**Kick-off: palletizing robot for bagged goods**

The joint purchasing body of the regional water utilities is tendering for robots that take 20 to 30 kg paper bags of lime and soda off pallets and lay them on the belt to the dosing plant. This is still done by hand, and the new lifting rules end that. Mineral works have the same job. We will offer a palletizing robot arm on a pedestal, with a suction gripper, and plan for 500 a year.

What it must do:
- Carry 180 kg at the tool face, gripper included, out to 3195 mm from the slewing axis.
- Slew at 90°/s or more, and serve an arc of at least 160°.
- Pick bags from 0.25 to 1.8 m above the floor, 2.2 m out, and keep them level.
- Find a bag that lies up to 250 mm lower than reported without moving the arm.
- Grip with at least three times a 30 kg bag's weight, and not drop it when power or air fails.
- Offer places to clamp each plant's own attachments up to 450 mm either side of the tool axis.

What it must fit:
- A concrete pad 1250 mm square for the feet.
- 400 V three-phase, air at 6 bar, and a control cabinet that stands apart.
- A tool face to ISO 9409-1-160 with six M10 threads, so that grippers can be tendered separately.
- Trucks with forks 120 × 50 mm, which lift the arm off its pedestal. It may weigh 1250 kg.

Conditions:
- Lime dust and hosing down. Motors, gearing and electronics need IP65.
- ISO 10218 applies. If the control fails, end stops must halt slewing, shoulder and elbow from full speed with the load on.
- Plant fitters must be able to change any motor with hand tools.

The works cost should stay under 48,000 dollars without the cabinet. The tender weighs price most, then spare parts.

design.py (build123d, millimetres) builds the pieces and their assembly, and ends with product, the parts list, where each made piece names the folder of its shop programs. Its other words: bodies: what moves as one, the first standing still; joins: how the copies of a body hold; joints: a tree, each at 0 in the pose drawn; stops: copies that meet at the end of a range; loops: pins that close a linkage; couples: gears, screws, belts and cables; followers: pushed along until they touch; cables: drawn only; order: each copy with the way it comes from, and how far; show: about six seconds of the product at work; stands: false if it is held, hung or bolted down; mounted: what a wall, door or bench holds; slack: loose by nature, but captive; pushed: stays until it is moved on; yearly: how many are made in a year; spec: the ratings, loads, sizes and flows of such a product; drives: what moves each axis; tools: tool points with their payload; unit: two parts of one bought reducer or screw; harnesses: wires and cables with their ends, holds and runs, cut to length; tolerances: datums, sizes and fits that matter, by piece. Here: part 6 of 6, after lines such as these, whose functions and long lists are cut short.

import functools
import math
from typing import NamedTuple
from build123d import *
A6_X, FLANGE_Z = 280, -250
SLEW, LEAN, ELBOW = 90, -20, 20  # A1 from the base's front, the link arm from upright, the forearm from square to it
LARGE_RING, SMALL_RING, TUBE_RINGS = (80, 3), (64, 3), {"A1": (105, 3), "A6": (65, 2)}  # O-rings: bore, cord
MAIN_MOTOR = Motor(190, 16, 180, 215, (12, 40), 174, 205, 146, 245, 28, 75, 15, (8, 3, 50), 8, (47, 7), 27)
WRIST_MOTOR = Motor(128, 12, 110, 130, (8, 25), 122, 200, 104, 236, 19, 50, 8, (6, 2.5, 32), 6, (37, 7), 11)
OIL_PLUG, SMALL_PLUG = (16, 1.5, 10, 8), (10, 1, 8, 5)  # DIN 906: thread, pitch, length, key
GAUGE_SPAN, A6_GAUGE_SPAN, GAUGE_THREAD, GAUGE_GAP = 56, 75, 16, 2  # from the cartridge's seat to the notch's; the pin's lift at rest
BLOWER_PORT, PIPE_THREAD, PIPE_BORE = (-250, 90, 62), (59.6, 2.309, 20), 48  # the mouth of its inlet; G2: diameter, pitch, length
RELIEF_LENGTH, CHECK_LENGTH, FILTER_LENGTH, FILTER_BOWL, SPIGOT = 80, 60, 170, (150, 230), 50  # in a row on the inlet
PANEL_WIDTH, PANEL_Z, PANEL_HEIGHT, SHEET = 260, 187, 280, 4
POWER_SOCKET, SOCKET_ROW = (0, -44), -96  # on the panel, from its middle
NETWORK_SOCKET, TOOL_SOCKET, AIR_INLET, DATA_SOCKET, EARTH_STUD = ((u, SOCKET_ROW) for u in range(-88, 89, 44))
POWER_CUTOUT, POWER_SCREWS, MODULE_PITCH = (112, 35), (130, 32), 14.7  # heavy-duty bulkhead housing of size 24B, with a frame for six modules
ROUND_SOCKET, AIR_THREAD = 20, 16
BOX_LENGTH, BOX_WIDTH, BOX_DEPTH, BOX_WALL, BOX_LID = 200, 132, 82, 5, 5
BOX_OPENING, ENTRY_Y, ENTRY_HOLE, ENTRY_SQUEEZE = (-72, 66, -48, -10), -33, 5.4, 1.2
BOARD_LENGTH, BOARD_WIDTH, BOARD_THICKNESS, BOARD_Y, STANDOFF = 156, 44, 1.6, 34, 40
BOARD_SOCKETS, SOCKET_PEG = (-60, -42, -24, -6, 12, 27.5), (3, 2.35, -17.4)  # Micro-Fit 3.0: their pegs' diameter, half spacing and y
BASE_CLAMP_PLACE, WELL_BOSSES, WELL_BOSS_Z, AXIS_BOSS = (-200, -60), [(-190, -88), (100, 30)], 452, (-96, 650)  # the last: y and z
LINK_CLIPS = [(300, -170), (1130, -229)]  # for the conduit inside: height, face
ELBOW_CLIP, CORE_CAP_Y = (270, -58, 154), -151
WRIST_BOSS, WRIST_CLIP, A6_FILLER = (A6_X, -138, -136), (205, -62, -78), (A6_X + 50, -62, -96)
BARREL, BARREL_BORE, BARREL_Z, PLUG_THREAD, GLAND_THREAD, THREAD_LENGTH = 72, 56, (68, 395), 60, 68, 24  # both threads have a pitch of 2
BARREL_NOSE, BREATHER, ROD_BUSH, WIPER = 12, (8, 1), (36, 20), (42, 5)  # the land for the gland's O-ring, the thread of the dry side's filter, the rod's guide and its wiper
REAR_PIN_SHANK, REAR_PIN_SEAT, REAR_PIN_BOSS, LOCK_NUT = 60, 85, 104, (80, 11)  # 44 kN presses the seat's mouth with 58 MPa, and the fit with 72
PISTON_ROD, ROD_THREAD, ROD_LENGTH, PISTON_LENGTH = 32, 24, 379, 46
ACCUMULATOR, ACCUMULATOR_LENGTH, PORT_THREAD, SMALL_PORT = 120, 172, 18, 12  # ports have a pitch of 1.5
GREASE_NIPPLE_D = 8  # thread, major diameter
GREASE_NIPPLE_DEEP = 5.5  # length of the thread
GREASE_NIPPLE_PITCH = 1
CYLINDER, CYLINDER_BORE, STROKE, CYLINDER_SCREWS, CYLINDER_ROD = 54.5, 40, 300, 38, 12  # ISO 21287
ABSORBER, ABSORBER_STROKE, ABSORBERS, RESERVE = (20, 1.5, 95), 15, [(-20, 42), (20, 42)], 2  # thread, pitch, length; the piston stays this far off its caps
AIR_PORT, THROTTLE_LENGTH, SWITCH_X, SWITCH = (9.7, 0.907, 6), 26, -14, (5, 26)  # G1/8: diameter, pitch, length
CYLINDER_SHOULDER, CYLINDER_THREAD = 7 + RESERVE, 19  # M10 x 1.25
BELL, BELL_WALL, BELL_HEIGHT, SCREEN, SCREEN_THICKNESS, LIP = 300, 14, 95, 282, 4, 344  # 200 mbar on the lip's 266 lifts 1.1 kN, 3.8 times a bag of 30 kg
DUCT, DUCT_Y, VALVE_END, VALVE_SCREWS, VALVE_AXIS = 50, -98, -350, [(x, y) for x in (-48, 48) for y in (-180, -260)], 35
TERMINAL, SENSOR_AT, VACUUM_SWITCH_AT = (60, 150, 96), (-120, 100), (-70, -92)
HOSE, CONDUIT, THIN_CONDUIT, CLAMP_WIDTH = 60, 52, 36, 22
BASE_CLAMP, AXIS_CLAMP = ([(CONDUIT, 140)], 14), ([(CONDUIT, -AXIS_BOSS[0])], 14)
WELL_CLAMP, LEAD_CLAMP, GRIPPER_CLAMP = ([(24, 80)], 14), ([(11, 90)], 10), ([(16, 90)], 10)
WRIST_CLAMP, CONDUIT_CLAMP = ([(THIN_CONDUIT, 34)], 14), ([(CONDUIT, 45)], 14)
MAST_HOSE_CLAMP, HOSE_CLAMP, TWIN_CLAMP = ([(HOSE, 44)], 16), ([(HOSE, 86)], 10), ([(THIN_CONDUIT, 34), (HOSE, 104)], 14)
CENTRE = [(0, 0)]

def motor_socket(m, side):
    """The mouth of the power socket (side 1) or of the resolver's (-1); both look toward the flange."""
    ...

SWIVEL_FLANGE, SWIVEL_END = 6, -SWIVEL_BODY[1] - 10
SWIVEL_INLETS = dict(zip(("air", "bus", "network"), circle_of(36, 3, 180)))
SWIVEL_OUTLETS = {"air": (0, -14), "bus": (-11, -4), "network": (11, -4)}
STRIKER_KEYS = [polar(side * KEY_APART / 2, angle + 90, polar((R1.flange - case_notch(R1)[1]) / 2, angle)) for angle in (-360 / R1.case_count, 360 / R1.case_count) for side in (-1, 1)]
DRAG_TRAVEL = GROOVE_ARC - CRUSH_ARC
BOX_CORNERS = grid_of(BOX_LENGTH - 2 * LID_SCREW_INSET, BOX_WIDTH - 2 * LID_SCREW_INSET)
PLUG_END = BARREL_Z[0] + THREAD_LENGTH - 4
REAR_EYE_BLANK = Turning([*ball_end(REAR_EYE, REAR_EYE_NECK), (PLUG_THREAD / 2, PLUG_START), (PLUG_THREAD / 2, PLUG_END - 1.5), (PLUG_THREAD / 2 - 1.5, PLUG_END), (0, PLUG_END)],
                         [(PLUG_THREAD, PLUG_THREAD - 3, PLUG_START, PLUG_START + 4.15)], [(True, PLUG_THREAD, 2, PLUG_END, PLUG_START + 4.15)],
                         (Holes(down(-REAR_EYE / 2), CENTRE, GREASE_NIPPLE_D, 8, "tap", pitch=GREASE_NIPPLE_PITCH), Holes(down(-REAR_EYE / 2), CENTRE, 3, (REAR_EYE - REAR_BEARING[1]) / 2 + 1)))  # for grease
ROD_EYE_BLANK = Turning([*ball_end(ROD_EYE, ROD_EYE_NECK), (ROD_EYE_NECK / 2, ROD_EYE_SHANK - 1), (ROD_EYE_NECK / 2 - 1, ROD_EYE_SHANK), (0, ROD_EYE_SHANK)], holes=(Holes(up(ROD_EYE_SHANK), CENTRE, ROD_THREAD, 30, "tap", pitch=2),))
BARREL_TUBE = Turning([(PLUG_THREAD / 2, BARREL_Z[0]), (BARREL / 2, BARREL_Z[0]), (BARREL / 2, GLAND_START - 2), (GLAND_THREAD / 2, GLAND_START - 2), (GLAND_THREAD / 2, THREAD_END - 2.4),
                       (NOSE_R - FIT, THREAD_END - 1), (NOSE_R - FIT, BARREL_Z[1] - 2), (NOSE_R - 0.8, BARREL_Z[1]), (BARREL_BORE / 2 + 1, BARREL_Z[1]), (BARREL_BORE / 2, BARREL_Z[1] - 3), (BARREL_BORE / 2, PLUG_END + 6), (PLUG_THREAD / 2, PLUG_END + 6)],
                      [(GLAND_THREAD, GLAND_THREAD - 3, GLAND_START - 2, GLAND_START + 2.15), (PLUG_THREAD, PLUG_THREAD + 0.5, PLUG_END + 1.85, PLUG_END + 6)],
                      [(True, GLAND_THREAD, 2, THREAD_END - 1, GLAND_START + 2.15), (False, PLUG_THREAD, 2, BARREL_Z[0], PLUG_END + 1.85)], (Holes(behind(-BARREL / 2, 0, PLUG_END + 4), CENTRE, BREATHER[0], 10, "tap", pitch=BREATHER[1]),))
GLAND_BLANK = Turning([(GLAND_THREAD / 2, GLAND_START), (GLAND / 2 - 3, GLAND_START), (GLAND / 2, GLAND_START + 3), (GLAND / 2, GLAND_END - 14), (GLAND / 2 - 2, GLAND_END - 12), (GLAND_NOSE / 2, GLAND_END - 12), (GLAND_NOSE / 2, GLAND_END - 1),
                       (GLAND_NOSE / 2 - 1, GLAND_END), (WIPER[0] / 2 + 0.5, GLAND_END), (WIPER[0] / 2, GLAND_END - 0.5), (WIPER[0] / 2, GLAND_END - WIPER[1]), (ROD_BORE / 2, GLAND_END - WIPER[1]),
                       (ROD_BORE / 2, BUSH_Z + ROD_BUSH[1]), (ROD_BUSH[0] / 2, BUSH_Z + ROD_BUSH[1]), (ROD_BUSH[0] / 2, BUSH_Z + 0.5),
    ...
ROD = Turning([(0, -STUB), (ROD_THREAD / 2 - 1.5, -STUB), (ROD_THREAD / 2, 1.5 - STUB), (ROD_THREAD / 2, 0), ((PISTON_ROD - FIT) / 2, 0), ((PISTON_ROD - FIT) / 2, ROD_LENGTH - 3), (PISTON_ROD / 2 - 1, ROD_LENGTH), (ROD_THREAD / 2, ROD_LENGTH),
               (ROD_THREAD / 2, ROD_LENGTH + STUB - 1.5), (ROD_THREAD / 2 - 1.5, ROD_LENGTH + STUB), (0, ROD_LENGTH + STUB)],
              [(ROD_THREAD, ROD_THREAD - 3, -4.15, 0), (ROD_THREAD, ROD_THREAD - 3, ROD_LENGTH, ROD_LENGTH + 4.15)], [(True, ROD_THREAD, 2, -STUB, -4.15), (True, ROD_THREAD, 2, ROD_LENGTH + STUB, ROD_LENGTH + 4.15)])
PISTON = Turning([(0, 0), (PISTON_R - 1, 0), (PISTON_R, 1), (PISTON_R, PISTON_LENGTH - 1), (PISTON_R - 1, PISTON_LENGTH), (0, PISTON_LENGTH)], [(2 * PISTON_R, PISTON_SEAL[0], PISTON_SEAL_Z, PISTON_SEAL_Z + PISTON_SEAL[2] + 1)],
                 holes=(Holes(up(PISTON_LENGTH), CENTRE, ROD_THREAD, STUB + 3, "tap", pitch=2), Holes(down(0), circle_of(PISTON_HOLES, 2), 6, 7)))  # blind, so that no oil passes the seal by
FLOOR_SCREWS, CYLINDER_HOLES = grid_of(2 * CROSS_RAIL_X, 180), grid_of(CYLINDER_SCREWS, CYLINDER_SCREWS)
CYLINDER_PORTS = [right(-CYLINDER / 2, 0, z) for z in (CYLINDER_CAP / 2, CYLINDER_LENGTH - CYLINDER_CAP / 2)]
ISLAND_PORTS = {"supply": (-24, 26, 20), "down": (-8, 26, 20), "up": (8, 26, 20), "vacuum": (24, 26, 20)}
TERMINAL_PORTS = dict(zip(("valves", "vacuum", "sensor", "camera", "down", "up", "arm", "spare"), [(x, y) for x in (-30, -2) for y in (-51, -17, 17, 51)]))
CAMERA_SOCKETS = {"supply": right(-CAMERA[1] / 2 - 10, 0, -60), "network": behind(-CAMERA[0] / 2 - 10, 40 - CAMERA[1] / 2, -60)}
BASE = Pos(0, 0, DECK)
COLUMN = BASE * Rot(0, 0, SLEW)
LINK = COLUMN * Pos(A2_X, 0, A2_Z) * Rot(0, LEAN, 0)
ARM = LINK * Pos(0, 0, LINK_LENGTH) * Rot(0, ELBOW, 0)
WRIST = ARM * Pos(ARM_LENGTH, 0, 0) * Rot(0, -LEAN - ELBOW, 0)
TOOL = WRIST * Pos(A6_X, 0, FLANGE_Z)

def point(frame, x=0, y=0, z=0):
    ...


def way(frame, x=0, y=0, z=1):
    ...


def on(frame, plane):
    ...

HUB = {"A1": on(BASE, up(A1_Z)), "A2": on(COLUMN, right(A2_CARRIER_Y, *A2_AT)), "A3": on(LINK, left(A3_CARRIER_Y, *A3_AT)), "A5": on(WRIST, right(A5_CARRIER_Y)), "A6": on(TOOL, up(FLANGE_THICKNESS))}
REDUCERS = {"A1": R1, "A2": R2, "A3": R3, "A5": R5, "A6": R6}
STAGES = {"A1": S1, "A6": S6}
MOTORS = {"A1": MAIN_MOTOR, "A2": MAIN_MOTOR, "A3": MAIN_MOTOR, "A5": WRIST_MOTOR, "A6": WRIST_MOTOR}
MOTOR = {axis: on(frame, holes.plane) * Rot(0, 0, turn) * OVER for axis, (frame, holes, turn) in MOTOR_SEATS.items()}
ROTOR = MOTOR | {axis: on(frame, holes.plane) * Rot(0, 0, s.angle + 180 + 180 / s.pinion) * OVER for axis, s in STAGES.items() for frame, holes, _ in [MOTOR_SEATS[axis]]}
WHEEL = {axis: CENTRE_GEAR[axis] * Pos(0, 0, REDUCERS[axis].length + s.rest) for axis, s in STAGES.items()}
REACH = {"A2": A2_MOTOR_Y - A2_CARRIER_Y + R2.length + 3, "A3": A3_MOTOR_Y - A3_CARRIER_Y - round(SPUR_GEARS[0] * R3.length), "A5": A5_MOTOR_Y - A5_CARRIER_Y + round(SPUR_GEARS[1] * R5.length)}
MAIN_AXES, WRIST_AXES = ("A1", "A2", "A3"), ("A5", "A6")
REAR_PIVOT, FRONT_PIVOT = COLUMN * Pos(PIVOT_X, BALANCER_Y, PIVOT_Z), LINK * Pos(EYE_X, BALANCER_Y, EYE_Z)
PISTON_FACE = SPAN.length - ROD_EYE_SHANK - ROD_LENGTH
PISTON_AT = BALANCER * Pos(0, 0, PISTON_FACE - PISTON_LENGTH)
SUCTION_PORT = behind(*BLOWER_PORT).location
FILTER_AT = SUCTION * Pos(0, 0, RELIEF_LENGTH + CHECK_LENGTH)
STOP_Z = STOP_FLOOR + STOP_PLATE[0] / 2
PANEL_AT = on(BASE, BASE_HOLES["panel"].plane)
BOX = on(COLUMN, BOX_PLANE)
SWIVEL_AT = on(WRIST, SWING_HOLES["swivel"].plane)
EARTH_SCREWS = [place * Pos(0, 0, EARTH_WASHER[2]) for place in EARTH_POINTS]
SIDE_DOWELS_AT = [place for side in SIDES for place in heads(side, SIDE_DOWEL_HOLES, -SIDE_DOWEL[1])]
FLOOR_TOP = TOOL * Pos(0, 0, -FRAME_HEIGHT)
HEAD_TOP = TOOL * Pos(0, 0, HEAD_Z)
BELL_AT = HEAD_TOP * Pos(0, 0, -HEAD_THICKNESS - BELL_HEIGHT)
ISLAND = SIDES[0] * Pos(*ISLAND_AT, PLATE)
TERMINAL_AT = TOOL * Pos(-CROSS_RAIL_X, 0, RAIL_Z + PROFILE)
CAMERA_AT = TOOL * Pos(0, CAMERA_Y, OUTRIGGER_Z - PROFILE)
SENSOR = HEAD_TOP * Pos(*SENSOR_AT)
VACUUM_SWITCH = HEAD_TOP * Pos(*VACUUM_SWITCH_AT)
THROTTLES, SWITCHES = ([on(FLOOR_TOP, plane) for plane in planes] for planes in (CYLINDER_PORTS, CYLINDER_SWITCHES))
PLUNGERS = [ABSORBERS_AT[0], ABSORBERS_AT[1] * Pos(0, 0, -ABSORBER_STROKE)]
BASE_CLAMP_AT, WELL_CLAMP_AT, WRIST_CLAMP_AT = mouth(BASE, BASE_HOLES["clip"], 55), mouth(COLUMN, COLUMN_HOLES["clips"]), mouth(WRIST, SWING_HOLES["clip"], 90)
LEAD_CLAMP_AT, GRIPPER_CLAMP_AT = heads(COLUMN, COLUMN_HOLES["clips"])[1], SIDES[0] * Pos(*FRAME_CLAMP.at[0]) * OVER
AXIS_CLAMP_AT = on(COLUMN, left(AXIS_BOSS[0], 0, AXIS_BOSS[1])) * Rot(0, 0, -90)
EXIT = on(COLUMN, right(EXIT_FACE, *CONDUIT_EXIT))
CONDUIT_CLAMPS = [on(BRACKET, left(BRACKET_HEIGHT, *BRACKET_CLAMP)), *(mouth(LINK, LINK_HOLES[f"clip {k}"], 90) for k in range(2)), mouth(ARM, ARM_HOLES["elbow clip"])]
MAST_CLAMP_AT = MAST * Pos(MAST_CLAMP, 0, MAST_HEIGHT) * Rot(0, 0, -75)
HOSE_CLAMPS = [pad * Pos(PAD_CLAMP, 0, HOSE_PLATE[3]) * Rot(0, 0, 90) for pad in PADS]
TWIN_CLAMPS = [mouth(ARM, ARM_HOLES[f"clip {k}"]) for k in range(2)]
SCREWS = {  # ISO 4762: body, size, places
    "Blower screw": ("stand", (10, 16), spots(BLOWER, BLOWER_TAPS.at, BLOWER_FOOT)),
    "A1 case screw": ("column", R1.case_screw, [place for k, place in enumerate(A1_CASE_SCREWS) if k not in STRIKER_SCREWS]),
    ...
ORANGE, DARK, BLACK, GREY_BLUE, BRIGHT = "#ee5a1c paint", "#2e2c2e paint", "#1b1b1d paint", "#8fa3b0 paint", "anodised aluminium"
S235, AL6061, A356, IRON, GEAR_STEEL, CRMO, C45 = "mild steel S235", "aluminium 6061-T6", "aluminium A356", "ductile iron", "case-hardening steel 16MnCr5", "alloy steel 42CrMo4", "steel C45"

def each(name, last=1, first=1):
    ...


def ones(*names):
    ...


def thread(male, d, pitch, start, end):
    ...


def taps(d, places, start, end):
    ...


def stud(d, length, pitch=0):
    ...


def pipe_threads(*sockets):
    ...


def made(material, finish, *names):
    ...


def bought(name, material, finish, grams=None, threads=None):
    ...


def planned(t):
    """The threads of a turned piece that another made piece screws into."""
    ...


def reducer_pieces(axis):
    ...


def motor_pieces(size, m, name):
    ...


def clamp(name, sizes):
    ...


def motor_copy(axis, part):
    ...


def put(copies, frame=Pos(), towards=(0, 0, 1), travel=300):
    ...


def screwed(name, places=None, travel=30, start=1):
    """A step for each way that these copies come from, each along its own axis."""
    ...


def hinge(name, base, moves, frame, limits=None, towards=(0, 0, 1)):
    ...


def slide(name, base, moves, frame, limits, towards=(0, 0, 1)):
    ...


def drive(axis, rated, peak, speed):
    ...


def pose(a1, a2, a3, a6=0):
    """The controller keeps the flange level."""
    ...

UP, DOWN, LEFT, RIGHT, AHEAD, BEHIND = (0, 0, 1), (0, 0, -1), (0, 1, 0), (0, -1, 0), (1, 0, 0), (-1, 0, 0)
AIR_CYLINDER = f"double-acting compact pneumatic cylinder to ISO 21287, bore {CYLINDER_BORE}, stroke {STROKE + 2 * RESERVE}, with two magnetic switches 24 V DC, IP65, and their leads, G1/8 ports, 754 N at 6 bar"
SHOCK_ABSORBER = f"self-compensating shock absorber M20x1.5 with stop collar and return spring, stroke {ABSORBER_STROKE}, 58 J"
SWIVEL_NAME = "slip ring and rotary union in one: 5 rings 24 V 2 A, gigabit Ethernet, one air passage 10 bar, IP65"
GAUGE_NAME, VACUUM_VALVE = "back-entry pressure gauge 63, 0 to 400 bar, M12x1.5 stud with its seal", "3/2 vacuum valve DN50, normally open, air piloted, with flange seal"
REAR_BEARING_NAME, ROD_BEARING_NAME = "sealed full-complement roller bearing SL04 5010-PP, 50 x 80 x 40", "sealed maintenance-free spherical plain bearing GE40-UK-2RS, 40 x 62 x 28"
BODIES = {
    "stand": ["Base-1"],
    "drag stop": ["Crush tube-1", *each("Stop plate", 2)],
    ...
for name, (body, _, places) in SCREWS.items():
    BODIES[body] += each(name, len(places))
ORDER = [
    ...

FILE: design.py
    put("@panel", PANEL_AT, travel=60), *screwed("Panel screw"),
    put("Junction lid-1", towards=BEHIND), put(each("Lid washer", 2), travel=20), *screwed("Lid screw"), put("Lid gasket-1", BOX, travel=40), put(each("Lid spacer", len(BOX_CORNERS)), BOX, travel=20),
    put("Resolver box lid-1", BOX, travel=40), *screwed("Box lid screw")]


# ---------------------------------------------------------------- wiring
# The cabinet's five inverters (400 V; 18 A for A1 to A3 and 8 A for A5 and A6, three times that for a second) and its brake outputs (24 V, 1 A each) come in at the motor socket.
# The cabinet fuses them, its stop buttons and the cell's gates cut them, and the brakes close without power. The blower has its own cable and motor switch there.
# The first signal socket brings 24 V, 0.5 A and RS-485 to the resolver board, which serves each motor's resolver and thermistor.
# The second brings 24 V, 1 A and CAN to the gripper's fieldbus box, which serves valves, camera, bag sensor, vacuum switch and the slide's two switches. Air at 6 bar goes to the valves,
# and the camera's data go to the network socket. These three cross A6 in the swivel, so nothing is twisted there.
# At A1 the lines lie loose in a conduit, clamped at mid-range. It lies in the base as a bow 0.9 m long, which winds and unwinds, and rises 0.6 m to its clamp on the axis.
# Bow and upright part share a twist of 175 degrees; if the upright part took it all, that would be 290 a metre, and the cables bear 300.
# Protective earth goes to each motor, the panel, the base and the link arm, and by a strap to the pedestal. The signal cables' screens lie on the rail in the resolver box.
DATA_PINS = "+24V", "GND", "DATA_A", "DATA_B"
TOOL_PINS, CAN_COLOURS = ("SCREEN", "TOOL_24V", "TOOL_0V", "CAN_H", "CAN_L"), ("grey", "red", "black", "white", "blue")  # M12, A-coded, to CiA 303-1

# The motor socket's modules, with contacts, amps and largest wire: one for each main motor, the wrist's motors, the brakes, and protective earth
MODULES = {"X30a": (3, 40, 10), "X30b": (3, 40, 10), "X30c": (3, 40, 10), "X30d": (6, 16, 4), "X30e": (12, 10, 2.5), "X30f": (8, 16, 4)}
CORE_COLOURS = ("brown", "white", "green", "yellow", "grey", "pink", "blue", "red")
SLEEVE, WIDE_COVER, THIN_COVER, LEAD_COVER = "sleeve", "conduit 39", "conduit 27", "conduit 10"


def resolver_pins(axis):
    return "EXC_P", "EXC_N", f"SIN_{axis}_P", f"SIN_{axis}_N", f"COS_{axis}_P", f"COS_{axis}_N", f"TEMP_{axis}", "GND"


def end(copy, by, frame, at=(0, 0, 0), out=UP, **words):
    return {"on": copy, "by": by, "at": point(frame, *at), "out": way(frame, *out), **words}


def panel_end(socket, by, at, **words):
    return end("Connector panel-1", by, PANEL_AT, (*at, SHEET - 16), DOWN, drawn=socket, **words)


def motor_ends(axis):
    size = "M23" if axis in MAIN_AXES else "M17"
    return {f"{axis} {name}": end(*motor_copy(axis, "housing"), f"{size} {pins}", MOTOR[axis], motor_socket(MOTORS[axis], side), keyed="insert") for name, pins, side in (("power", 6, 1), ("resolver", 9, -1))}


def motor_wires(k, axis):
    size, amps = ("4 mm2 PTFE flex", 18) if axis in MAIN_AXES else ("1.5 mm2 PTFE flex", 8)
    module, before = (list(MODULES)[k], 0) if axis in MAIN_AXES else ("X30d", 3 * WRIST_AXES.index(axis))
    cores = (("U", f"{module}.{before + 1}", f"{size} brown", amps), ("V", f"{module}.{before + 2}", f"{size} black", amps), ("PE", f"X30f.{k + 1}", f"{size} green-yellow", 0),
             ("BRAKE+", f"X30e.{2 * k + 1}", "0.5 mm2 flex red", 1), ("BRAKE-", f"X30e.{2 * k + 2}", "0.5 mm2 flex blue", 1), ("W", f"{module}.{before + 3}", f"{size} grey", amps))
    return [[net if net == "PE" else f"{axis}_{net}", contact, f"{axis} power.{pin}", wire, current] for pin, (net, contact, wire, current) in enumerate(cores, 1)]


def cable(kind, start, finish, nets, amps, colours=CORE_COLOURS):
    return {"kind": kind, "from": start, "to": finish, "cores": [[net, str(pin), str(pin), colour, amps] for pin, (net, colour) in enumerate(zip(nets, colours), 1)]}


def air(start, finish, d, colour):
    return {"kind": f"PU hose {colour}", "d": d, "from": start, "to": finish}


def clamped(copy, frame, sizes):
    return {"by": copy, "at": point(frame, 0, 0, sizes[0][0][1]), "along": way(frame, *AHEAD)}


def breakout(frame, at, along):
    return {"at": point(frame, *at), "along": way(frame, *along)}


def led(frame, *places):
    return [point(frame, *at) for at in places]


def run(start, finish, length, *points, cover=None):
    return {"via": [start, length, *points, finish]} | ({"cover": cover} if cover else {})


def motor_tails(start, axis, power, resolver, *points):
    return run(start, f"{axis} power", power, *points, cover=SLEEVE), run(start, f"{axis} resolver", resolver, *points)


def terminal_end(port):
    return end("Terminal box-1", "M12 5" if port == "arm" else "M12 4", TERMINAL_AT, (*TERMINAL_PORTS[port], TERMINAL[2] + 10), keyed="label")


def island_end(port):
    return end("Valve island-1", "fitting", ISLAND, ISLAND_PORTS[port], LEFT)


def swivel_end(line, by):
    return end("Swivel stator-1", by, SWIVEL_AT, (*SWIVEL_INLETS[line], SWIVEL_FLANGE + 10))


def earth_end(copy, k, out):
    return end(copy, "ring M8", EARTH_SCREWS[k], out=out, row=way(EARTH_SCREWS[k]))


def network(start, finish):
    return {"kind": "Cat6 robot cable", "d": 6.5, "from": start, "to": finish}


def lead(name, start, finish, length, points, line, **words):
    return {"name": name, "after": "@head", "ends": {"a": start, "b": finish}, "runs": [run("a", "b", length, *led(TOOL, *points)) | words], "cables": [line]}


ARM_HARNESS = {
    "name": "Arm", "after": "@head",
    "ends": {**{name: panel_end("Motor socket-1", f"heavy-duty {contacts}", (POWER_SOCKET[0] + (k - 2.5) * MODULE_PITCH, POWER_SOCKET[1]), amps=amps, mm2=mm2, keyed="insert") for k, (name, (contacts, amps, mm2)) in enumerate(MODULES.items())},
             "X31": panel_end("Signal socket-1", "M23 12", DATA_SOCKET, keyed="insert"), "X76": panel_end("Signal socket-2", "M23 12", TOOL_SOCKET, keyed="insert"),
             "air in": end("Air inlet-1", "fitting", PANEL_AT, (*AIR_INLET, SHEET - 16), DOWN), "X74": panel_end("Network socket-1", "M12 8", NETWORK_SOCKET),
             "bus": swivel_end("bus", "M12 5"), "network": swivel_end("network", "M12 8"), "air out": swivel_end("air", "fitting"),
             "panel earth": earth_end("Earth screw-1", 0, RIGHT), "base earth": earth_end("Bonding screw-1", 1, RIGHT), "link earth": earth_end("Link bonding screw-1", 3, LEFT),
             **{f"J{k}": {"board": "Resolver board-1", "ref": f"J{k}", "keyed": "label"} for k in range(1, 7)}, **{name: plug for axis in MOTORS for name, plug in motor_ends(axis).items()}},
    "holds": {"panel": breakout(BASE_CLAMP_AT, (-45, 0, BASE_CLAMP[0][0][1]), AHEAD), "base": clamped("Base clamp-1", BASE_CLAMP_AT, BASE_CLAMP), "axis": clamped("Axis clamp-1", AXIS_CLAMP_AT, AXIS_CLAMP),
              "well": clamped("Well clamp-1", WELL_CLAMP_AT, WELL_CLAMP),
              "column": breakout(COLUMN, (-232, WELL_BOSSES[0][1], 532), BEHIND), "box": breakout(BOX, (-20, -26, -72), DOWN), "A1": breakout(COLUMN, (-345, 10, 545), (0, 1, -1)),
              **{f"entry {k}": {"by": "Entry seal-1", "at": point(BOX, x, ENTRY_Y, BOX_WALL / 2 + 1), "along": way(BOX)} for k, x in enumerate(BOARD_SOCKETS, 1)},
              "front": clamped("Lead clamp-1", LEAD_CLAMP_AT, LEAD_CLAMP), "A2": breakout(COLUMN, (175, 45, 636), (1, 0, 2)),
              "exit": {"by": "Conduit bush-1", "at": point(EXIT, 0, 0, -10), "along": way(EXIT)},
              **{name: clamped(f"Conduit clamp-{k + 1}", CONDUIT_CLAMPS[k], CONDUIT_CLAMP) for k, name in enumerate(("bracket", "link foot", "link head", "elbow"))},
              "forearm": breakout(ARM, (315, ELBOW_CLIP[1], ELBOW_CLIP[2] + 45), AHEAD), "A3": breakout(ARM, (200, 46, 0), BEHIND),
              **{name: clamped(f"Twin clamp-{k + 1}", TWIN_CLAMPS[k], TWIN_CLAMP) for k, name in enumerate(("beam", "neck"))},
              "wrist": clamped("Wrist clamp-1", WRIST_CLAMP_AT, WRIST_CLAMP), "frame": breakout(WRIST, (WRIST_CLIP[0], -25, WRIST_CLIP[2] + 34), LEFT),
              "link": breakout(LINK, (0, LINK_CLIPS[0][1] - 53, LINK_CLIPS[0][0] + 45), UP), "swivel": breakout(WRIST, (A6_X, 0, 40), DOWN)},
    "runs": [
        *(run(module, "panel", 230, cover=SLEEVE) for module in MODULES), *(run(socket, "panel", length) for socket, length in (("X31", 200), ("X76", 220), ("X74", 240), ("air in", 200), ("panel earth", 250), ("base earth", 185))),
        run("panel", "base", 47, cover=WIDE_COVER),
        run("base", "axis", 1565, *led(BASE, (-95, -190, 37), (70, -250, 37), (215, -205, 37), (250, -100, 37), (150, -10, 42), (40, 0, 95), (0, 0, 200), (0, 0, 460)), cover=WIDE_COVER),
        run("axis", "well", 455, *led(COLUMN, (-15, -18, 735), (-70, -70, 735), (-100, -82, 660), (-112, -86, 570)), cover=SLEEVE),
        run("well", "column", 42, cover=SLEEVE), run("column", "box", 115),
        *(run("box", f"entry {k}", length) for k, length in enumerate((91, 82, 77, 79, 86, 96), 1)), *(run(f"entry {k}", f"J{k}", 70) for k in range(1, 7)),
        run("column", "A1", 200, *led(COLUMN, (-310, -60, 580)), cover=SLEEVE), *motor_tails("A1", "A1", 105, 135),
        run("column", "front", 625, *led(COLUMN, (-305, -100, 580), (-260, -114, 630), (-110, -113, 610), (-20, -85, 565), (40, -40, 545)), cover=SLEEVE), run("front", "A2", 134, cover=SLEEVE), *motor_tails("A2", "A2", 100, 120),
        run("column", "exit", 135, cover=SLEEVE), run("exit", "bracket", 455, *led(COLUMN, (-270, -285, 495)), cover=WIDE_COVER),
        run("bracket", "link foot", 860, *led(COLUMN, (245, -330, 465), (370, -310, 560)), *led(LINK, (0, -300, 95)), cover=WIDE_COVER),
        run("link foot", "link", 47, cover=WIDE_COVER), run("link", "link head", 815, *led(LINK, (0, -260, 700)), cover=WIDE_COVER),
        run("link", "link earth", 495, *led(LINK, (50, -250, 400), (85, -275, 300), (110, -275, 140))),
        run("link head", "elbow", 1100, *led(LINK, (-10, -370, 1330), (-20, -370, 1500)), *led(ARM, (20, -170, 260)), cover=WIDE_COVER),
        run("elbow", "forearm", 47, cover=WIDE_COVER), run("forearm", "A3", 410, *led(ARM, (380, 0, 170), (330, 46, 30)), cover=SLEEVE), *motor_tails("A3", "A3", 125, 125),
        run("forearm", "beam", 366, *led(ARM, (440, -150, 120)), cover=THIN_COVER), run("beam", "neck", 405, cover=THIN_COVER),
        run("neck", "wrist", 645, *led(ARM, (1150, -240, 20), (1350, -250, -10)), cover=THIN_COVER), run("wrist", "frame", 39, cover=THIN_COVER),
        *motor_tails("frame", "A5", 390, 350, *led(WRIST, (185, 60, 10), (110, 92, 80))), *motor_tails("frame", "A6", 200, 160),
        run("frame", "swivel", 305, *led(WRIST, (205, 35, 20), (230, 15, 110)), cover=SLEEVE), run("swivel", "bus", 81), run("swivel", "network", 81), run("swivel", "air out", 125)],
    "wires": [wire for k, axis in enumerate(MOTORS) for wire in motor_wires(k, axis)] + [["PE", f"X30f.{pin}", f"{name} earth.1", "4 mm2 flex green-yellow"] for pin, name in enumerate(("panel", "base", "link"), len(MOTORS) + 1)],
    "cables": [*(cable("8x0.14 screened robot cable", f"J{k}", f"{axis} resolver", resolver_pins(axis), 0.05) for k, axis in enumerate(MOTORS, 1)),
               cable("4x0.25 screened robot cable", "X31", "J6", DATA_PINS, 0.5), cable("5x0.34 screened robot cable", "X76", "bus", TOOL_PINS, 1, CAN_COLOURS), network("X74", "network"), air("air in", "air out", 8, "blue")]}
TOOL_HARNESS = {
    "name": "Tool", "after": "@head",
    "ends": {**{line: end("Swivel rotor-1", "fitting" if line == "air" else "lead", SWIVEL_AT, (*at, SWIVEL_END), DOWN, after="@adapter") for line, at in SWIVEL_OUTLETS.items()},
             "box": terminal_end("arm"), "island": island_end("supply"), "camera": end("Camera-1", "M12 8", on(CAMERA_AT, CAMERA_SOCKETS["network"]))},
    "holds": {"window": breakout(TOOL, (-6, -32, -16), (-0.4, -1, -0.9)), "gripper": clamped("Gripper clamp-1", GRIPPER_CLAMP_AT, GRIPPER_CLAMP), "valves": breakout(GRIPPER_CLAMP_AT, (-35, 0, GRIPPER_CLAMP[0][0][1]), BEHIND)},
    "runs": [*(run(line, "window", length) for line, length in zip(SWIVEL_OUTLETS, (58, 64, 66))), run("window", "gripper", 113), run("gripper", "valves", 35, cover=SLEEVE), run("valves", "box", 215, *led(TOOL, (-170, -30, -95))),
             run("valves", "island", 370, *led(TOOL, (-170, -125, -80), (-120, -200, -60), (-30, -200, -60))), run("valves", "camera", 555, *led(TOOL, (-200, -20, -90), (-210, 150, -140), (-170, 290, -210)))],
    "cables": [cable("5x0.34 screened cable", "bus", "box", TOOL_PINS, 1, CAN_COLOURS), network("network", "camera"), air("air", "island", 8, "blue")]}
EARTH_STRAP = {
    "name": "Earth strap", "ends": {"stud": end("Earth screw-1", "ring M8", PANEL_AT, (*EARTH_STUD, SHEET + 6.8), RIGHT, row=way(PANEL_AT)), "deck": earth_end("Bonding screw-2", 2, LEFT)},
    "runs": [run("stud", "deck", 135)], "wires": [["PE", "stud.1", "deck.1", "10 mm2 flex green-yellow"]]}
SENSOR_CABLE = {"kind": "M12 cordset, robot cable", "d": 4.5, "from": "a", "to": "b", "amps": 0.5}
SWITCH_CABLE = SENSOR_CABLE | {"d": 3, "amps": 0.1}
GRIPPER_LEADS = [
    lead("Valves", terminal_end("valves"), end("Valve island-1", "M12 4", ISLAND, (0, -28, 16), RIGHT), 440, [(-150, -100, -150), (-160, -180, -210), (-70, -196, -280)], SENSOR_CABLE),
    lead("Camera", terminal_end("camera"), end("Camera-1", "M12 4", on(CAMERA_AT, CAMERA_SOCKETS["supply"])), 345, [(-150, 100, -150), (-145, 180, -190), (-50, 185, -218)], SENSOR_CABLE),
    lead("Bag sensor", terminal_end("sensor"), end("Bag sensor-1", "lead", SENSOR, (-50, 0, 12)), 860, [(-175, 20, -140), (-275, 40, -240), (-350, 70, -430), (-250, 95, -470), (-200, 100, -445)], SENSOR_CABLE, cover=LEAD_COVER),
    lead("Vacuum switch", terminal_end("vacuum"), end("Vacuum switch-1", "lead", VACUUM_SWITCH, (-15, 0, 40), BEHIND), 800, [(-170, -20, -145), (-260, -40, -240), (-340, -70, -400), (-220, -92, -480)], SENSOR_CABLE),
    lead("Down switch", terminal_end("down"), end("Air cylinder-1", "lead", SWITCHES[0], (0, 0, SWITCH[0])), 330, [(-95, -70, -150), (-55, -90, -200), (-25, -80, -330)], SWITCH_CABLE),
    lead("Up switch", terminal_end("up"), end("Air cylinder-1", "lead", SWITCHES[1], (0, 0, SWITCH[0])), 200, [(-100, -35, -135), (-55, -65, -110)], SWITCH_CABLE),
    lead("Slide down", island_end("down"), end("Throttle-2", "fitting", THROTTLES[1], (0, 0, THROTTLE_LENGTH)), 425, [(50, -200, -70), (140, -190, -85), (135, -120, -95), (40, -100, -70)], air("a", "b", 8, "blue")),
    lead("Slide up", island_end("up"), end("Throttle-1", "fitting", THROTTLES[0], (0, 0, THROTTLE_LENGTH)), 540, [(70, -200, -85), (145, -190, -150), (120, -110, -260), (30, -100, -368)], air("a", "b", 8, "blue")),
    lead("Vacuum pilot", island_end("vacuum"), end("Valve actuator-1", "fitting", HEAD_TOP, (60, VALVE_END + 14, -30), AHEAD), 900, [(70, -220, -90), (160, -260, -190), (300, -300, -400), (170, -336, -545)], air("a", "b", 6, "orange"))]


def through_clamp(body, frame, sizes):
    return [body, point(frame, 0, 0, sizes[0][-1][1]), way(frame, *AHEAD)]


def hose_point(body, frame, at, along):
    return [body, point(frame, *at), way(frame, *along)]


# Between its clamps it has 980 at the elbow, where the straight arm takes 850, and 1220 at the shoulder, where 1180 are taken, so A2, A3, A5 and the slide keep their whole ranges.
# It has no swivel: with it fitted, the controller keeps A1 between 45 degrees right and 135 left of the base's front, which takes 2300 of its 2390, and A6 within 90 either way, which takes 1660 of 1790.
SUCTION_HOSE = {"d": HOSE, "finish": "#cdbf9f rubber", "through": [
    hose_point("stand", FILTER_AT, (0, 0, FILTER_LENGTH + SPIGOT), UP), hose_point("stand", Pos(), (-820, 120, 660), UP), hose_point("stand", Pos(), (-590, 90, 1420), (0.1, -0.45, 1)),
    hose_point("stand", Pos(), (-550, -220, 1720), (0, -1, 0.75)), hose_point("column", COLUMN, (-420, 400, 820), (-0.25, -0.75, 0.6)), through_clamp("column", MAST_CLAMP_AT, MAST_HOSE_CLAMP),
    hose_point("column", COLUMN, (-250, -320, 810), (0.55, -0.65, -0.5)), hose_point("column", COLUMN, (70, -490, 650), (1, -0.2, 0)), *(through_clamp("link arm", clamp, HOSE_CLAMP) for clamp in HOSE_CLAMPS),
    hose_point("link arm", LINK, (0, -565, 1290), (0.1, 0, 1)), hose_point("forearm", ARM, (145, -450, 155), (0.85, 0.5, 0)), *(through_clamp("forearm", clamp, TWIN_CLAMP) for clamp in TWIN_CLAMPS),
    hose_point("forearm", ARM, (1300, -450, -130), (0.45, -0.7, -0.55)), hose_point("tool", TOOL, (-110, -930, -300), (0.1, 0, -1)), hose_point("head", HEAD_TOP, (0, VALVE_END, VALVE_AXIS), LEFT)]}
product = {
    "name": "Five-axis palletizing robot with a suction gripper for bags",
    "yearly": 500,
    "pieces": {
        **made(IRON, DARK, "Base"), **made(IRON, ORANGE, "Column", "Link arm"), **made(A356, ORANGE, "Forearm", "Swing frame"), **made(A356, BLACK, "Resolver box"),
        **made(S235, GREY_BLUE, "Pedestal top", "Pedestal leg", "Pedestal rail", "Pedestal foot", "Stool top", "Stool leg"),
        **made(C45, "ground steel", "A1 cable tube", "A6 cable tube"), **made(CRMO, "ground steel", "Rear pin", "Eye pin", "Sword pin"),
        **made(C45, "blackened steel", "Tool flange", "Centring ring", "Coupler", "Rear spacer", "Notch block"), **made(S235, "blackened steel", "A1 washer", "A6 washer", "Keeper", "Eye washer"),
        **made(S235, BLACK, "End plate", "Conduit bracket", "Riser"), **made(S235, DARK, "Connector panel", "Junction lid", "Crush tube"), **made(S235, "zinc steel", "Hose plate", "Crosshead"),
        **made("structural steel S355", "zinc steel", "Mast"), **made("structural steel S355", DARK, "Stop plate"), **made("wear steel 450 HB", ORANGE, "Striker"), **made("aluminium 5052-H32", BLACK, "Resolver box lid"),
        **{name: made(material, finish, name)[name] | {"threads": planned(t)} for name, material, finish, t in (
            ("Rear eye", C45, BLACK, REAR_EYE_BLANK), ("Barrel", "structural steel S355", BLACK, BARREL_TUBE), ("Gland", C45, BLACK, GLAND_BLANK), ("Rod eye", C45, BLACK, ROD_EYE_BLANK),
            ("Piston rod", CRMO, "chrome", ROD), ("Piston", "cast iron", "cast iron", PISTON))},
        **made(AL6061, BRIGHT, "Side plate", "Apron", "Head plate", "Bell", "Spacer", "Guide housing"), **made(AL6061, "black anodised aluminium", "Adapter plate", "Floor plate", "Yoke"),
        **made("aluminium 6063-T6", BRIGHT, "Long rail", "Cross rail", "Outrigger"), **made("hardened shaft steel", "chrome", "Guide rod"), **made("stainless steel 304", "stainless steel", "Screen"),
        **made("rubber NBR", "#1d2330 rubber", "Suction lip", "Flinger"), **made("foam", "black rubber", "Lid gasket"), **made("FR4", "green", "Resolver board"),
        **{name: piece for axis in REDUCERS for name, piece in reducer_pieces(axis).items()},
        **{f"{axis} {gear}": bought(f"ground spur gear, module {s.module}, {teeth} teeth, case-hardened, quality 6, {bore}", GEAR_STEEL, "ground steel") for axis, s in STAGES.items()
           for gear, teeth, bore in (("pinion", s.pinion, f"bore {MOTORS[axis].shaft} H7 with keyway"), ("wheel", s.wheel, f"bore {s.spigot} H7 with six holes"))},
        **motor_pieces("Main", MAIN_MOTOR, "brake servomotor with resolver and oil-tight shaft, 400 V, 5.5 kW, 27 N m at 18 A, 80 N m peak, 4400 rpm"),
        **motor_pieces("Wrist", WRIST_MOTOR, "brake servomotor with resolver and oil-tight shaft, 400 V, 2.5 kW, 11 N m at 8 A, 35 N m peak, 4400 rpm"),
        **{name: {"bought": f"ISO4762 M{d}x{length}", "finish": ORANGE if name in ("A1 case screw", "Striker screw", "A3 case screw", "A3 carrier screw", "A6 case screw") else "zinc steel"} for name, (_, (d, length), _) in SCREWS.items()},
        **{f"{axis} tube seal": bought(f"rotary shaft seal {REDUCERS[axis].bore} x {s.seal[0]} x {s.seal[1]}, type AS with dust lip, fkm", "rubber", "black rubber") for axis, s in STAGES.items()},
        **{name: {"bought": f"ORING {bore}x{cord}"} for name, (bore, cord) in {"Large O-ring": LARGE_RING, "Small O-ring": SMALL_RING, **{f"{axis} tube O-ring": size for axis, size in TUBE_RINGS.items()}}.items()},
        "Base bolt": {"bought": "ISO4017 M24x65", "finish": "blackened steel"}, "Base washer": {"bought": "ISO7089 M24"}, "Base dowel": {"bought": "ISO2338 16x50"}, "Tool dowel": {"bought": "ISO2338 10x20"}, "Clamp nut": {"bought": "ISO4032 M10"},
        "Earth nut": {"bought": "ISO4032 M8"}, "Lid washer": {"bought": "ISO7089 M8"}, "End plate washer": {"bought": "ISO7089 M10"}, "End plate screw": {"bought": "ISO4017 M10x25"}, "Side dowel": {"bought": "ISO2338 8x24"},
        "Striker dowel": bought("hardened dowel pin ISO 8734, 16 m6 x 40", "bearing steel", "ground steel"), "Lid spacer": bought("spacer ring 4.3 x 8 x 2", "brass", "nickel"),
        "Base shim": bought("pack of slotted machine shims 70 x 70 for M24, picked to suit", "stainless steel", "stainless steel"),
        "Eye shim": bought("pack of shim rings DIN 988, 40 x 50, picked to suit", "spring steel", "steel"), "Gauge shim": bought("pack of shim rings DIN 988, 10 x 16, picked to suit", "spring steel", "steel"),
        "Earth washer": bought("serrated lock washer DIN 6798 A, 8.4 x 15 x 0.8", "spring steel", "zinc steel"),
        "Blower": bought("side-channel blower 400 V 4 kW, 300 mbar, IP65", "aluminium", "#1f56b8 paint", 48000, [thread(False, *PIPE_THREAD[:2], point(SUCTION_PORT), point(SUCTION_PORT, 0, 0, -PIPE_THREAD[2] - 4))]),
        "Relief valve": bought("vacuum relief valve G2 in its tee, set to 200 mbar", "aluminium", "aluminium", 1400, pipe_threads(RELIEF_LENGTH)),
        "Check valve": bought("flap check valve G2 for vacuum", "aluminium", "aluminium", 1100, pipe_threads(CHECK_LENGTH)),
        "Filter": bought("vacuum inlet filter G2 with a 5 micron cartridge and a hose spigot, 300 m3/h", "steel", BLACK, 4500, pipe_threads()),
        "Oil plug": bought("taper screw plug DIN906 M16x1.5, steel, hexagon socket 8", "mild steel S235", ORANGE, 12, stud(16, 10, 1.5)),
        "Small plug": bought("taper screw plug DIN906 M10x1, steel, hexagon socket 5", "mild steel S235", "zinc steel", 3, stud(10, 8, 1)), "Core cap": bought("push-in closing cap for a hole of 56", "rubber", "black rubber"),
        "Buffer": bought("polyurethane stop buffer 38 x 22 on an M8 stud", "polyurethane", "#e9e4d8 plastic", 45, stud(8, 12)),
        "Gauge cartridge": bought("gauge cartridge M10 for the zeroing probe", "steel", "zinc steel", threads=stud(10, GAUGE_THREAD)),
        "Long gauge cartridge": bought("long gauge cartridge M10 for the zeroing probe", "steel", "zinc steel", threads=stud(10, GAUGE_THREAD)),
        "Swivel stator": bought(SWIVEL_NAME, "aluminium", "black anodised aluminium", 600), "Swivel rotor": bought(SWIVEL_NAME, "stainless steel", "stainless steel", 700),
        "Wiper": bought("metal-cased rod wiper 32 x 42 x 5, polyurethane", "rubber", "#2a6fb0 rubber"), "Breather": bought("breather filter M8x1", "brass", "#e3c21a plastic", 15, stud(BREATHER[0], 6, BREATHER[1])),
        "Lock nut": bought("slotted lock nut KM12 DIN 981, M60x2", "steel", BLACK, threads=[thread(False, PLUG_THREAD, 2, (0, 0, 0), (0, 0, -LOCK_NUT[1]))]),
        "Grease nipple": bought("grease nipple M8x1, DIN 71412 A, straight", "zinc steel", "zinc steel", 4.4, [thread(True, GREASE_NIPPLE_D, GREASE_NIPPLE_PITCH, (0, 0, -GREASE_NIPPLE_DEEP), (0, 0, 0))]),
        "Rod seal": bought("hydraulic rod seal 32 x 42 x 7, polyurethane u-cup, 400 bar", "rubber", "#2a6fb0 rubber"), "Piston seal": bought("hydraulic piston seal 56 x 46 x 7, polyurethane u-cup, 400 bar", "rubber", "#2a6fb0 rubber"),
        "Rod bush": bought("wrapped plain bush 32 x 36 x 20, PTFE-lined", "steel", "zinc steel"), "Guide bush": bought("wrapped plain bush 25 x 28 x 25, PTFE-lined", "steel", "zinc steel"),
        "Boot": bought("ribbed rod boot 70 x 32", "rubber", "black rubber"), "Sealing ring": bought("flat sealing ring DIN 7603 18 x 24 x 1.5, copper, for M18", "copper", "copper"),
        "Hollow screw": bought("hollow screw M18x1.5 x 92", "steel", "blackened steel", threads=[thread(True, PORT_THREAD, 1.5, (0, 0, -56), (0, 0, -92))]),
        "Accumulator": bought("diaphragm accumulator 0.75 l, 330 bar, M18x1.5 stud with its seal", "steel", BLACK, 4000, stud(PORT_THREAD, 12, 1.5)),
        "Gauge": bought(GAUGE_NAME, "stainless steel", "stainless steel", 210, stud(SMALL_PORT, 10, 1.5)),
        "Gauge dial": bought(GAUGE_NAME, "aluminium", "white paint"), "Gauge needle": bought(GAUGE_NAME, "aluminium", BLACK),
        "Rupture disc": bought("rupture disc plug 330 bar, M12x1.5 with its seal", "steel", "zinc steel", threads=stud(SMALL_PORT, 10, 1.5)),
        "Filling valve": bought("filling valve M12x1.5 with seal and cap, 400 bar", "steel", "blackened steel", threads=stud(SMALL_PORT, 10, 1.5)), "Valve cap": bought("filling valve M12x1.5 with seal and cap, 400 bar", "PP", "#e3c21a plastic"),
        **{f"{end} {side} ring": bought(name, "bearing steel", "ground steel") for end, name in (("Rear", REAR_BEARING_NAME), ("Front", ROD_BEARING_NAME)) for side in ("outer", "inner")},
        "Motor socket": bought("heavy-duty modular panel socket 24B: three modules of 3 x 40 A and 690 V, 6 x 16 A and 500 V, 12 x 10 A, 8 x 16 A", "aluminium", "#8d9094 paint", 420),
        "Signal socket": bought("M23 panel socket, 12 contacts", "brass", "nickel", 60, stud(ROUND_SOCKET, 16, 1.5)), "Socket nut": bought("lock nut M20x1.5", "brass", "nickel", threads=[thread(False, ROUND_SOCKET, 1.5, (0, 0, 0), (0, 0, 5))]),
        "Network socket": bought("X-coded Ethernet panel feed-through, 8 contacts", "brass", "nickel", 60, stud(ROUND_SOCKET, 16, 1.5)),
        "Screen rail": bought("cable screen clip rail, for six cables of 5 to 6", "brass", "nickel"), "Box vent": bought("membrane vent plug M12x1.5, IP68", "PA6", "black plastic", threads=stud(12, 6, 1.5)),
        "Air inlet": bought("push-in bulkhead union, 8 mm tube, 10 bar", "brass", "nickel", 35, stud(AIR_THREAD, 16, 1.5)), "Inlet nut": bought("lock nut M16x1.5", "brass", "nickel", threads=[thread(False, AIR_THREAD, 1.5, (0, 0, 0), (0, 0, 5))]),
        "Standoff": bought("male-female hexagon standoff M3 x 40 + 5, 5.5 across flats, brass", "brass", "brass", threads=stud(3, BOX_WALL) + taps(3, CENTRE, STANDOFF, STANDOFF - 8)),
        "Base clamp": clamp("long stand-off conduit clamp 52", BASE_CLAMP), "Axis clamp": clamp("stand-off conduit clamp 52", AXIS_CLAMP), "Well clamp": clamp("stand-off cable clamp 24", WELL_CLAMP),
        "Lead clamp": clamp("stand-off cable clamp 11", LEAD_CLAMP), "Gripper clamp": clamp("stand-off cable clamp 16", GRIPPER_CLAMP),
        "Conduit bush": bought("split conduit grommet 52 for a hole of 88", "rubber", "black rubber"), "Entry seal": bought("slit cable entry grommet 138 x 38, for six cables of 5 to 6", "rubber", "black rubber"),
        "Wrist clamp": clamp("conduit clamp 36", WRIST_CLAMP) | {"finish": BLACK}, "Conduit clamp": clamp("conduit clamp 52", CONDUIT_CLAMP) | {"finish": BLACK}, "Mast clamp": clamp("hose clamp 60", MAST_HOSE_CLAMP),
        "Hose clamp": clamp("stand-off hose clamp 60", HOSE_CLAMP), "Twin clamp": clamp("twin clamp 36 and 60", TWIN_CLAMP) | {"finish": BLACK},
        "Hammer nut": bought("hammer nut for profile 30, slot 8, M6, steel", "mild steel", "zinc steel", 3, taps(6, CENTRE, 1.6, -4.2)),
        "Air cylinder": bought(AIR_CYLINDER, "aluminium", BRIGHT, 1100, taps(6, CYLINDER_HOLES, 0, 16) + [thread(False, *AIR_PORT[:2], port.origin, port.offset(-AIR_PORT[2] - 2).origin) for port in CYLINDER_PORTS]),

        "Air cylinder rod": bought(AIR_CYLINDER, "chromed steel C45", "chrome", 400, [thread(True, 10, 1.25, (0, 0, -CYLINDER_SHOULDER), (0, 0, -CYLINDER_SHOULDER - CYLINDER_THREAD))]),
        "Throttle": bought("one-way flow control valve G1/8, meter-out, push-in port 8 mm", "brass", "#2a6fb0 plastic", 25, stud(AIR_PORT[0], AIR_PORT[2], AIR_PORT[1])),
        "Shock absorber": bought(SHOCK_ABSORBER, "steel", "blackened steel", 170, stud(ABSORBER[0], ABSORBER[2], ABSORBER[1])), "Absorber plunger": bought(SHOCK_ABSORBER, "steel", "chrome"),
        "Absorber nut": bought("thin hexagon nut M20x1.5", "steel", "zinc steel", threads=[thread(False, *ABSORBER[:2], (0, 0, 0), (0, 0, 10))]),
        "Rail bracket": bought("corner bracket 30 x 30 x 58 for profile 30", "aluminium", "aluminium"), "Rail cap": bought("end cap for profile 30 x 60", "PA6", "black plastic"),
        "Vacuum switch": bought("vacuum switch 24 V DC, M10x1 stud with its seal, IP65", "PBT", "white plastic", 60, stud(SMALL_PLUG[0], SMALL_PLUG[2], SMALL_PLUG[1])),
        "Valve island": bought("valve island 24 V DC 2 W: a 5/3 valve with pilot-operated check valves that hold the load, a 5/2 valve, push-in ports 8 and 6 mm, IP65", "aluminium", "#8a8478 paint", 420),
        "Terminal box": bought("CANopen fieldbus box 24 V DC, a 5-pole M12 bus port and seven M12 sockets, with a cap for the spare one, IP65", "PC", "#cfc8b4 plastic", 450), "Camera": bought("3D camera 24 V DC 12 W, M12 sockets for supply and gigabit Ethernet, IP65", "aluminium", BLACK, 2900),
        "Vacuum valve": bought(VACUUM_VALVE, "aluminium", "aluminium", 1900), "Valve actuator": bought(VACUUM_VALVE, "aluminium", "#b3222e paint", 900),
        "Bag sensor": bought("photoelectric sensor 24 V DC on its bracket, M12 socket, IP65", "PBT", "#d98a1c plastic", 60)},
    "bodies": BODIES,
    "joins": [
        *([f"Pedestal leg-{k}", other, "weld"] for k in range(1, 5) for other in (f"Pedestal foot-{k}", "Pedestal top-1")),  # MAG fillet welds
        *([f"Pedestal rail-{k + level}", f"Pedestal leg-{leg}", "weld"] for k, legs in enumerate(((2, 4), (1, 2), (1, 3), (3, 4)), 1) for leg in legs for level in (0, 4)),
        *([leg, "Stool top-1", "weld"] for leg in each("Stool leg", 4)), *([dowel, "Pedestal top-1", "press"] for dowel in ones("Base dowel", "Sword pin")),
        ["A1 tube seal-1", "Column-1", "press"], ["A6 tube seal-1", "Swing frame-1", "press"], ["Rear pin-1", "Column-1", "press"], ["Rear outer ring-1", "Rear eye-1", "press"], ["Front outer ring-1", "Rod eye-1", "press"],
        ["Boot-1", "Gland-1", "press"], ["Conduit bush-1", "Column-1", "press"], ["Tool dowel-1", "Tool flange-1", "press"], ["Rod bush-1", "Gland-1", "press"], ["Entry seal-1", "Resolver box-1", "press"],
        ["Gauge dial-1", "Gauge-1", "press"], ["Gauge needle-1", "Gauge dial-1", "press"], ["Valve cap-1", "Filling valve-1", "press"],  # the dial comes fixed in its gauge, and the cap screws on its valve
        ["Wiper-1", "Gland-1", "press"], ["Core cap-1", "Forearm-1", "press"], *([f"Guide bush-{k}", f"Guide housing-{(k + 1) // 2}", "press"] for k in range(1, 5)),
        *([notch, seat, "press"] for notch, seat in zip(each("Notch block", 5), ones("Base", "Column", "Forearm", "Swing frame", "Adapter plate"))),
        *([cap, rail, "press"] for cap, rail in zip(each("Rail cap", 5), ("Long rail-1", "Long rail-1", "Long rail-2", "Long rail-2", "Outrigger-1"))),
        *([end_plate, "Crush tube-1", "weld"] for end_plate in each("Stop plate", 2)), *([dowel, "Striker-1", "press"] for dowel in each("Striker dowel", len(STRIKER_KEYS))),
        *([dowel, "Adapter plate-1", "press"] for dowel in each("Side dowel", len(SIDE_DOWELS_AT))), ["Flinger-1", "A1 cable tube-1", "press"],
        ["Suction lip-1", "Bell-1", "glue"], ["Screen-1", "Bell-1", "glue"]],
    "joints": [
        hinge("A1", "stand", "column", HUB["A1"], [-185 - SLEW, 185 - SLEW]),  # the drag stop ends its travel a degree further on
        hinge("drag stop", "stand", "drag stop", BASE * Pos(0, 0, STOP_Z), [-DRAG_TRAVEL, DRAG_TRAVEL]) | {"slack": True},  # it lies loose in its cast groove
        hinge("A2", "column", "link arm", HUB["A2"], [-50 - LEAN, 85 - LEAN], DOWN),
        hinge("A3", "link arm", "forearm", HUB["A3"], [-90 - ELBOW, 65 - ELBOW]),
        hinge("A5", "forearm", "wrist", HUB["A5"], [-120, 50], DOWN),  # it follows A2 and A3, whose sum the controller keeps within this range
        hinge("A6", "wrist", "tool", HUB["A6"], [-350, 350]),
        slide("slide", "tool", "head", FLOOR_TOP, [0, STROKE], DOWN),
        slide("down plunger", "tool", "down plunger", PLUNGERS[0], [-ABSORBER_STROKE, 0]), slide("up plunger", "tool", "up plunger", PLUNGERS[1], [0, ABSORBER_STROKE]),
        hinge("balancer swing", "column", "balancer", REAR_PIVOT, [-19, 9], LEFT),
        slide("balancer stroke", "balancer", "balancer rod", PISTON_AT, [round(PLUG_END + PISTON_LENGTH - PISTON_FACE, 1), round(BARREL_Z[1] - PISTON_FACE, 1)]),
        *(hinge(f"{axis} rotor", SCREWS[f"{axis} motor screw"][0], f"{axis} rotor", ROTOR[axis], towards=DOWN) for axis in MOTORS),
        *(hinge(f"{axis} wheel", SCREWS[f"{axis} motor screw"][0], f"{axis} wheel", WHEEL[axis]) for axis in STAGES)],
    "loops": [{"between": ["balancer rod", "link arm"], "at": point(FRONT_PIVOT), "axis": way(LINK, *LEFT)}],
    "stops": [{"joint": "slide", "at": 0, "between": ["Yoke-1", "Shock absorber-2"]}, {"joint": "slide", "at": STROKE, "between": ["Crosshead-1", "Shock absorber-1"]},
              *({"joint": "drag stop", "at": side * DRAG_TRAVEL, "between": [f"Stop plate-{k}", "Base-1"]} for k, side in ((1, -1), (2, 1)))],
    "followers": [{"joint": "drag stop", "between": ["Stop plate-1", "Striker-1"], "pushed": True},
                  {"joint": "down plunger", "between": ["Absorber plunger-1", "Crosshead-1"], "toward": 1}, {"joint": "up plunger", "between": ["Absorber plunger-2", "Yoke-1"], "toward": 1}],
    "couples": [  # at A2 the carrier and its crankshafts stand in the column, and the discs drive the case
        *({"follows": f"{axis} wheel", "drive": axis, "ratio": REDUCERS[axis].ratio, "between": ones(f"{axis} centre gear", f"{axis} crankshaft"), "unit": True} for axis in STAGES),
        *({"follows": f"{axis} rotor", "drive": f"{axis} wheel", "ratio": -s.wheel / s.pinion, "between": ones(f"{axis} pinion", f"{axis} wheel")} for axis, s in STAGES.items()),
        *({"follows": f"{axis} rotor", "drive": axis, "ratio": REDUCERS[axis].ratio, "between": ones(f"{axis} input gear", f"{axis} crankshaft"), "unit": True} for axis in REACH)],
    # rated: motor x ratio x 0.85; the balancer relieves A2. The cylinder lifts head and bag, 490 N, with its 686 N, and presses down with 754 N
    "drives": [drive("A1", 5400, 12000, 105), drive("A2", 5400, 15000, 107), drive("A3", 5000, 11000, 114), drive("A5", 1300, 3000, 173), drive("A6", 1000, 2000, 242),
               {"joint": "slide", "by": ones("Air cylinder", "Air cylinder rod"), "rated": 686, "peak": 754, "speed": 500}],
    "tools": [{"on": "Tool flange-1", "at": point(TOOL), "payload_kg": 180}],
    "harnesses": [ARM_HARNESS, TOOL_HARNESS, EARTH_STRAP, *GRIPPER_LEADS],
    "cables": [SUCTION_HOSE],
    "order": ORDER,
    "tolerances": {"together": [["Adapter plate", "Side plate"]]},  # the side dowels' holes are reamed through both plates once these are screwed together
    "show": [{"move": pose(0, 50, -5), "seconds": 1.1}, {"move": {"slide": STROKE}, "seconds": 0.8}, {"move": {**pose(0, 15, -10), "slide": 0}, "seconds": 0.9}, {"move": pose(-110, 25, -20, 90), "seconds": 1.3},
             {"move": pose(-110, 55, -15, 90), "seconds": 0.8}, {"move": pose(0, 0, 0), "seconds": 1.5}],
    "stands": False,
    "mounted": [*each("Pedestal foot", 4), *each("Stool leg", 4)],  # the pedestal is anchored; the blower's stool only stands on the floor
    "spec": {"grams": 1093000 + 610000 + 54000, "volts": 400,
             "ip": 65,  # of motors, plugs, gear chambers, resolver box, blower and the gripper's electronics; base, well and links are open, and drain
             "flows": [{"of": "air", "bar": 0.2, "in": point(BELL_AT, 0, 0, SCREEN_THICKNESS + 5), "out": point(HEAD_TOP, 0, VALVE_END + 5, VALVE_AXIS), "bore": 40}]}}  # drawn by the blower, so below the outside's pressure
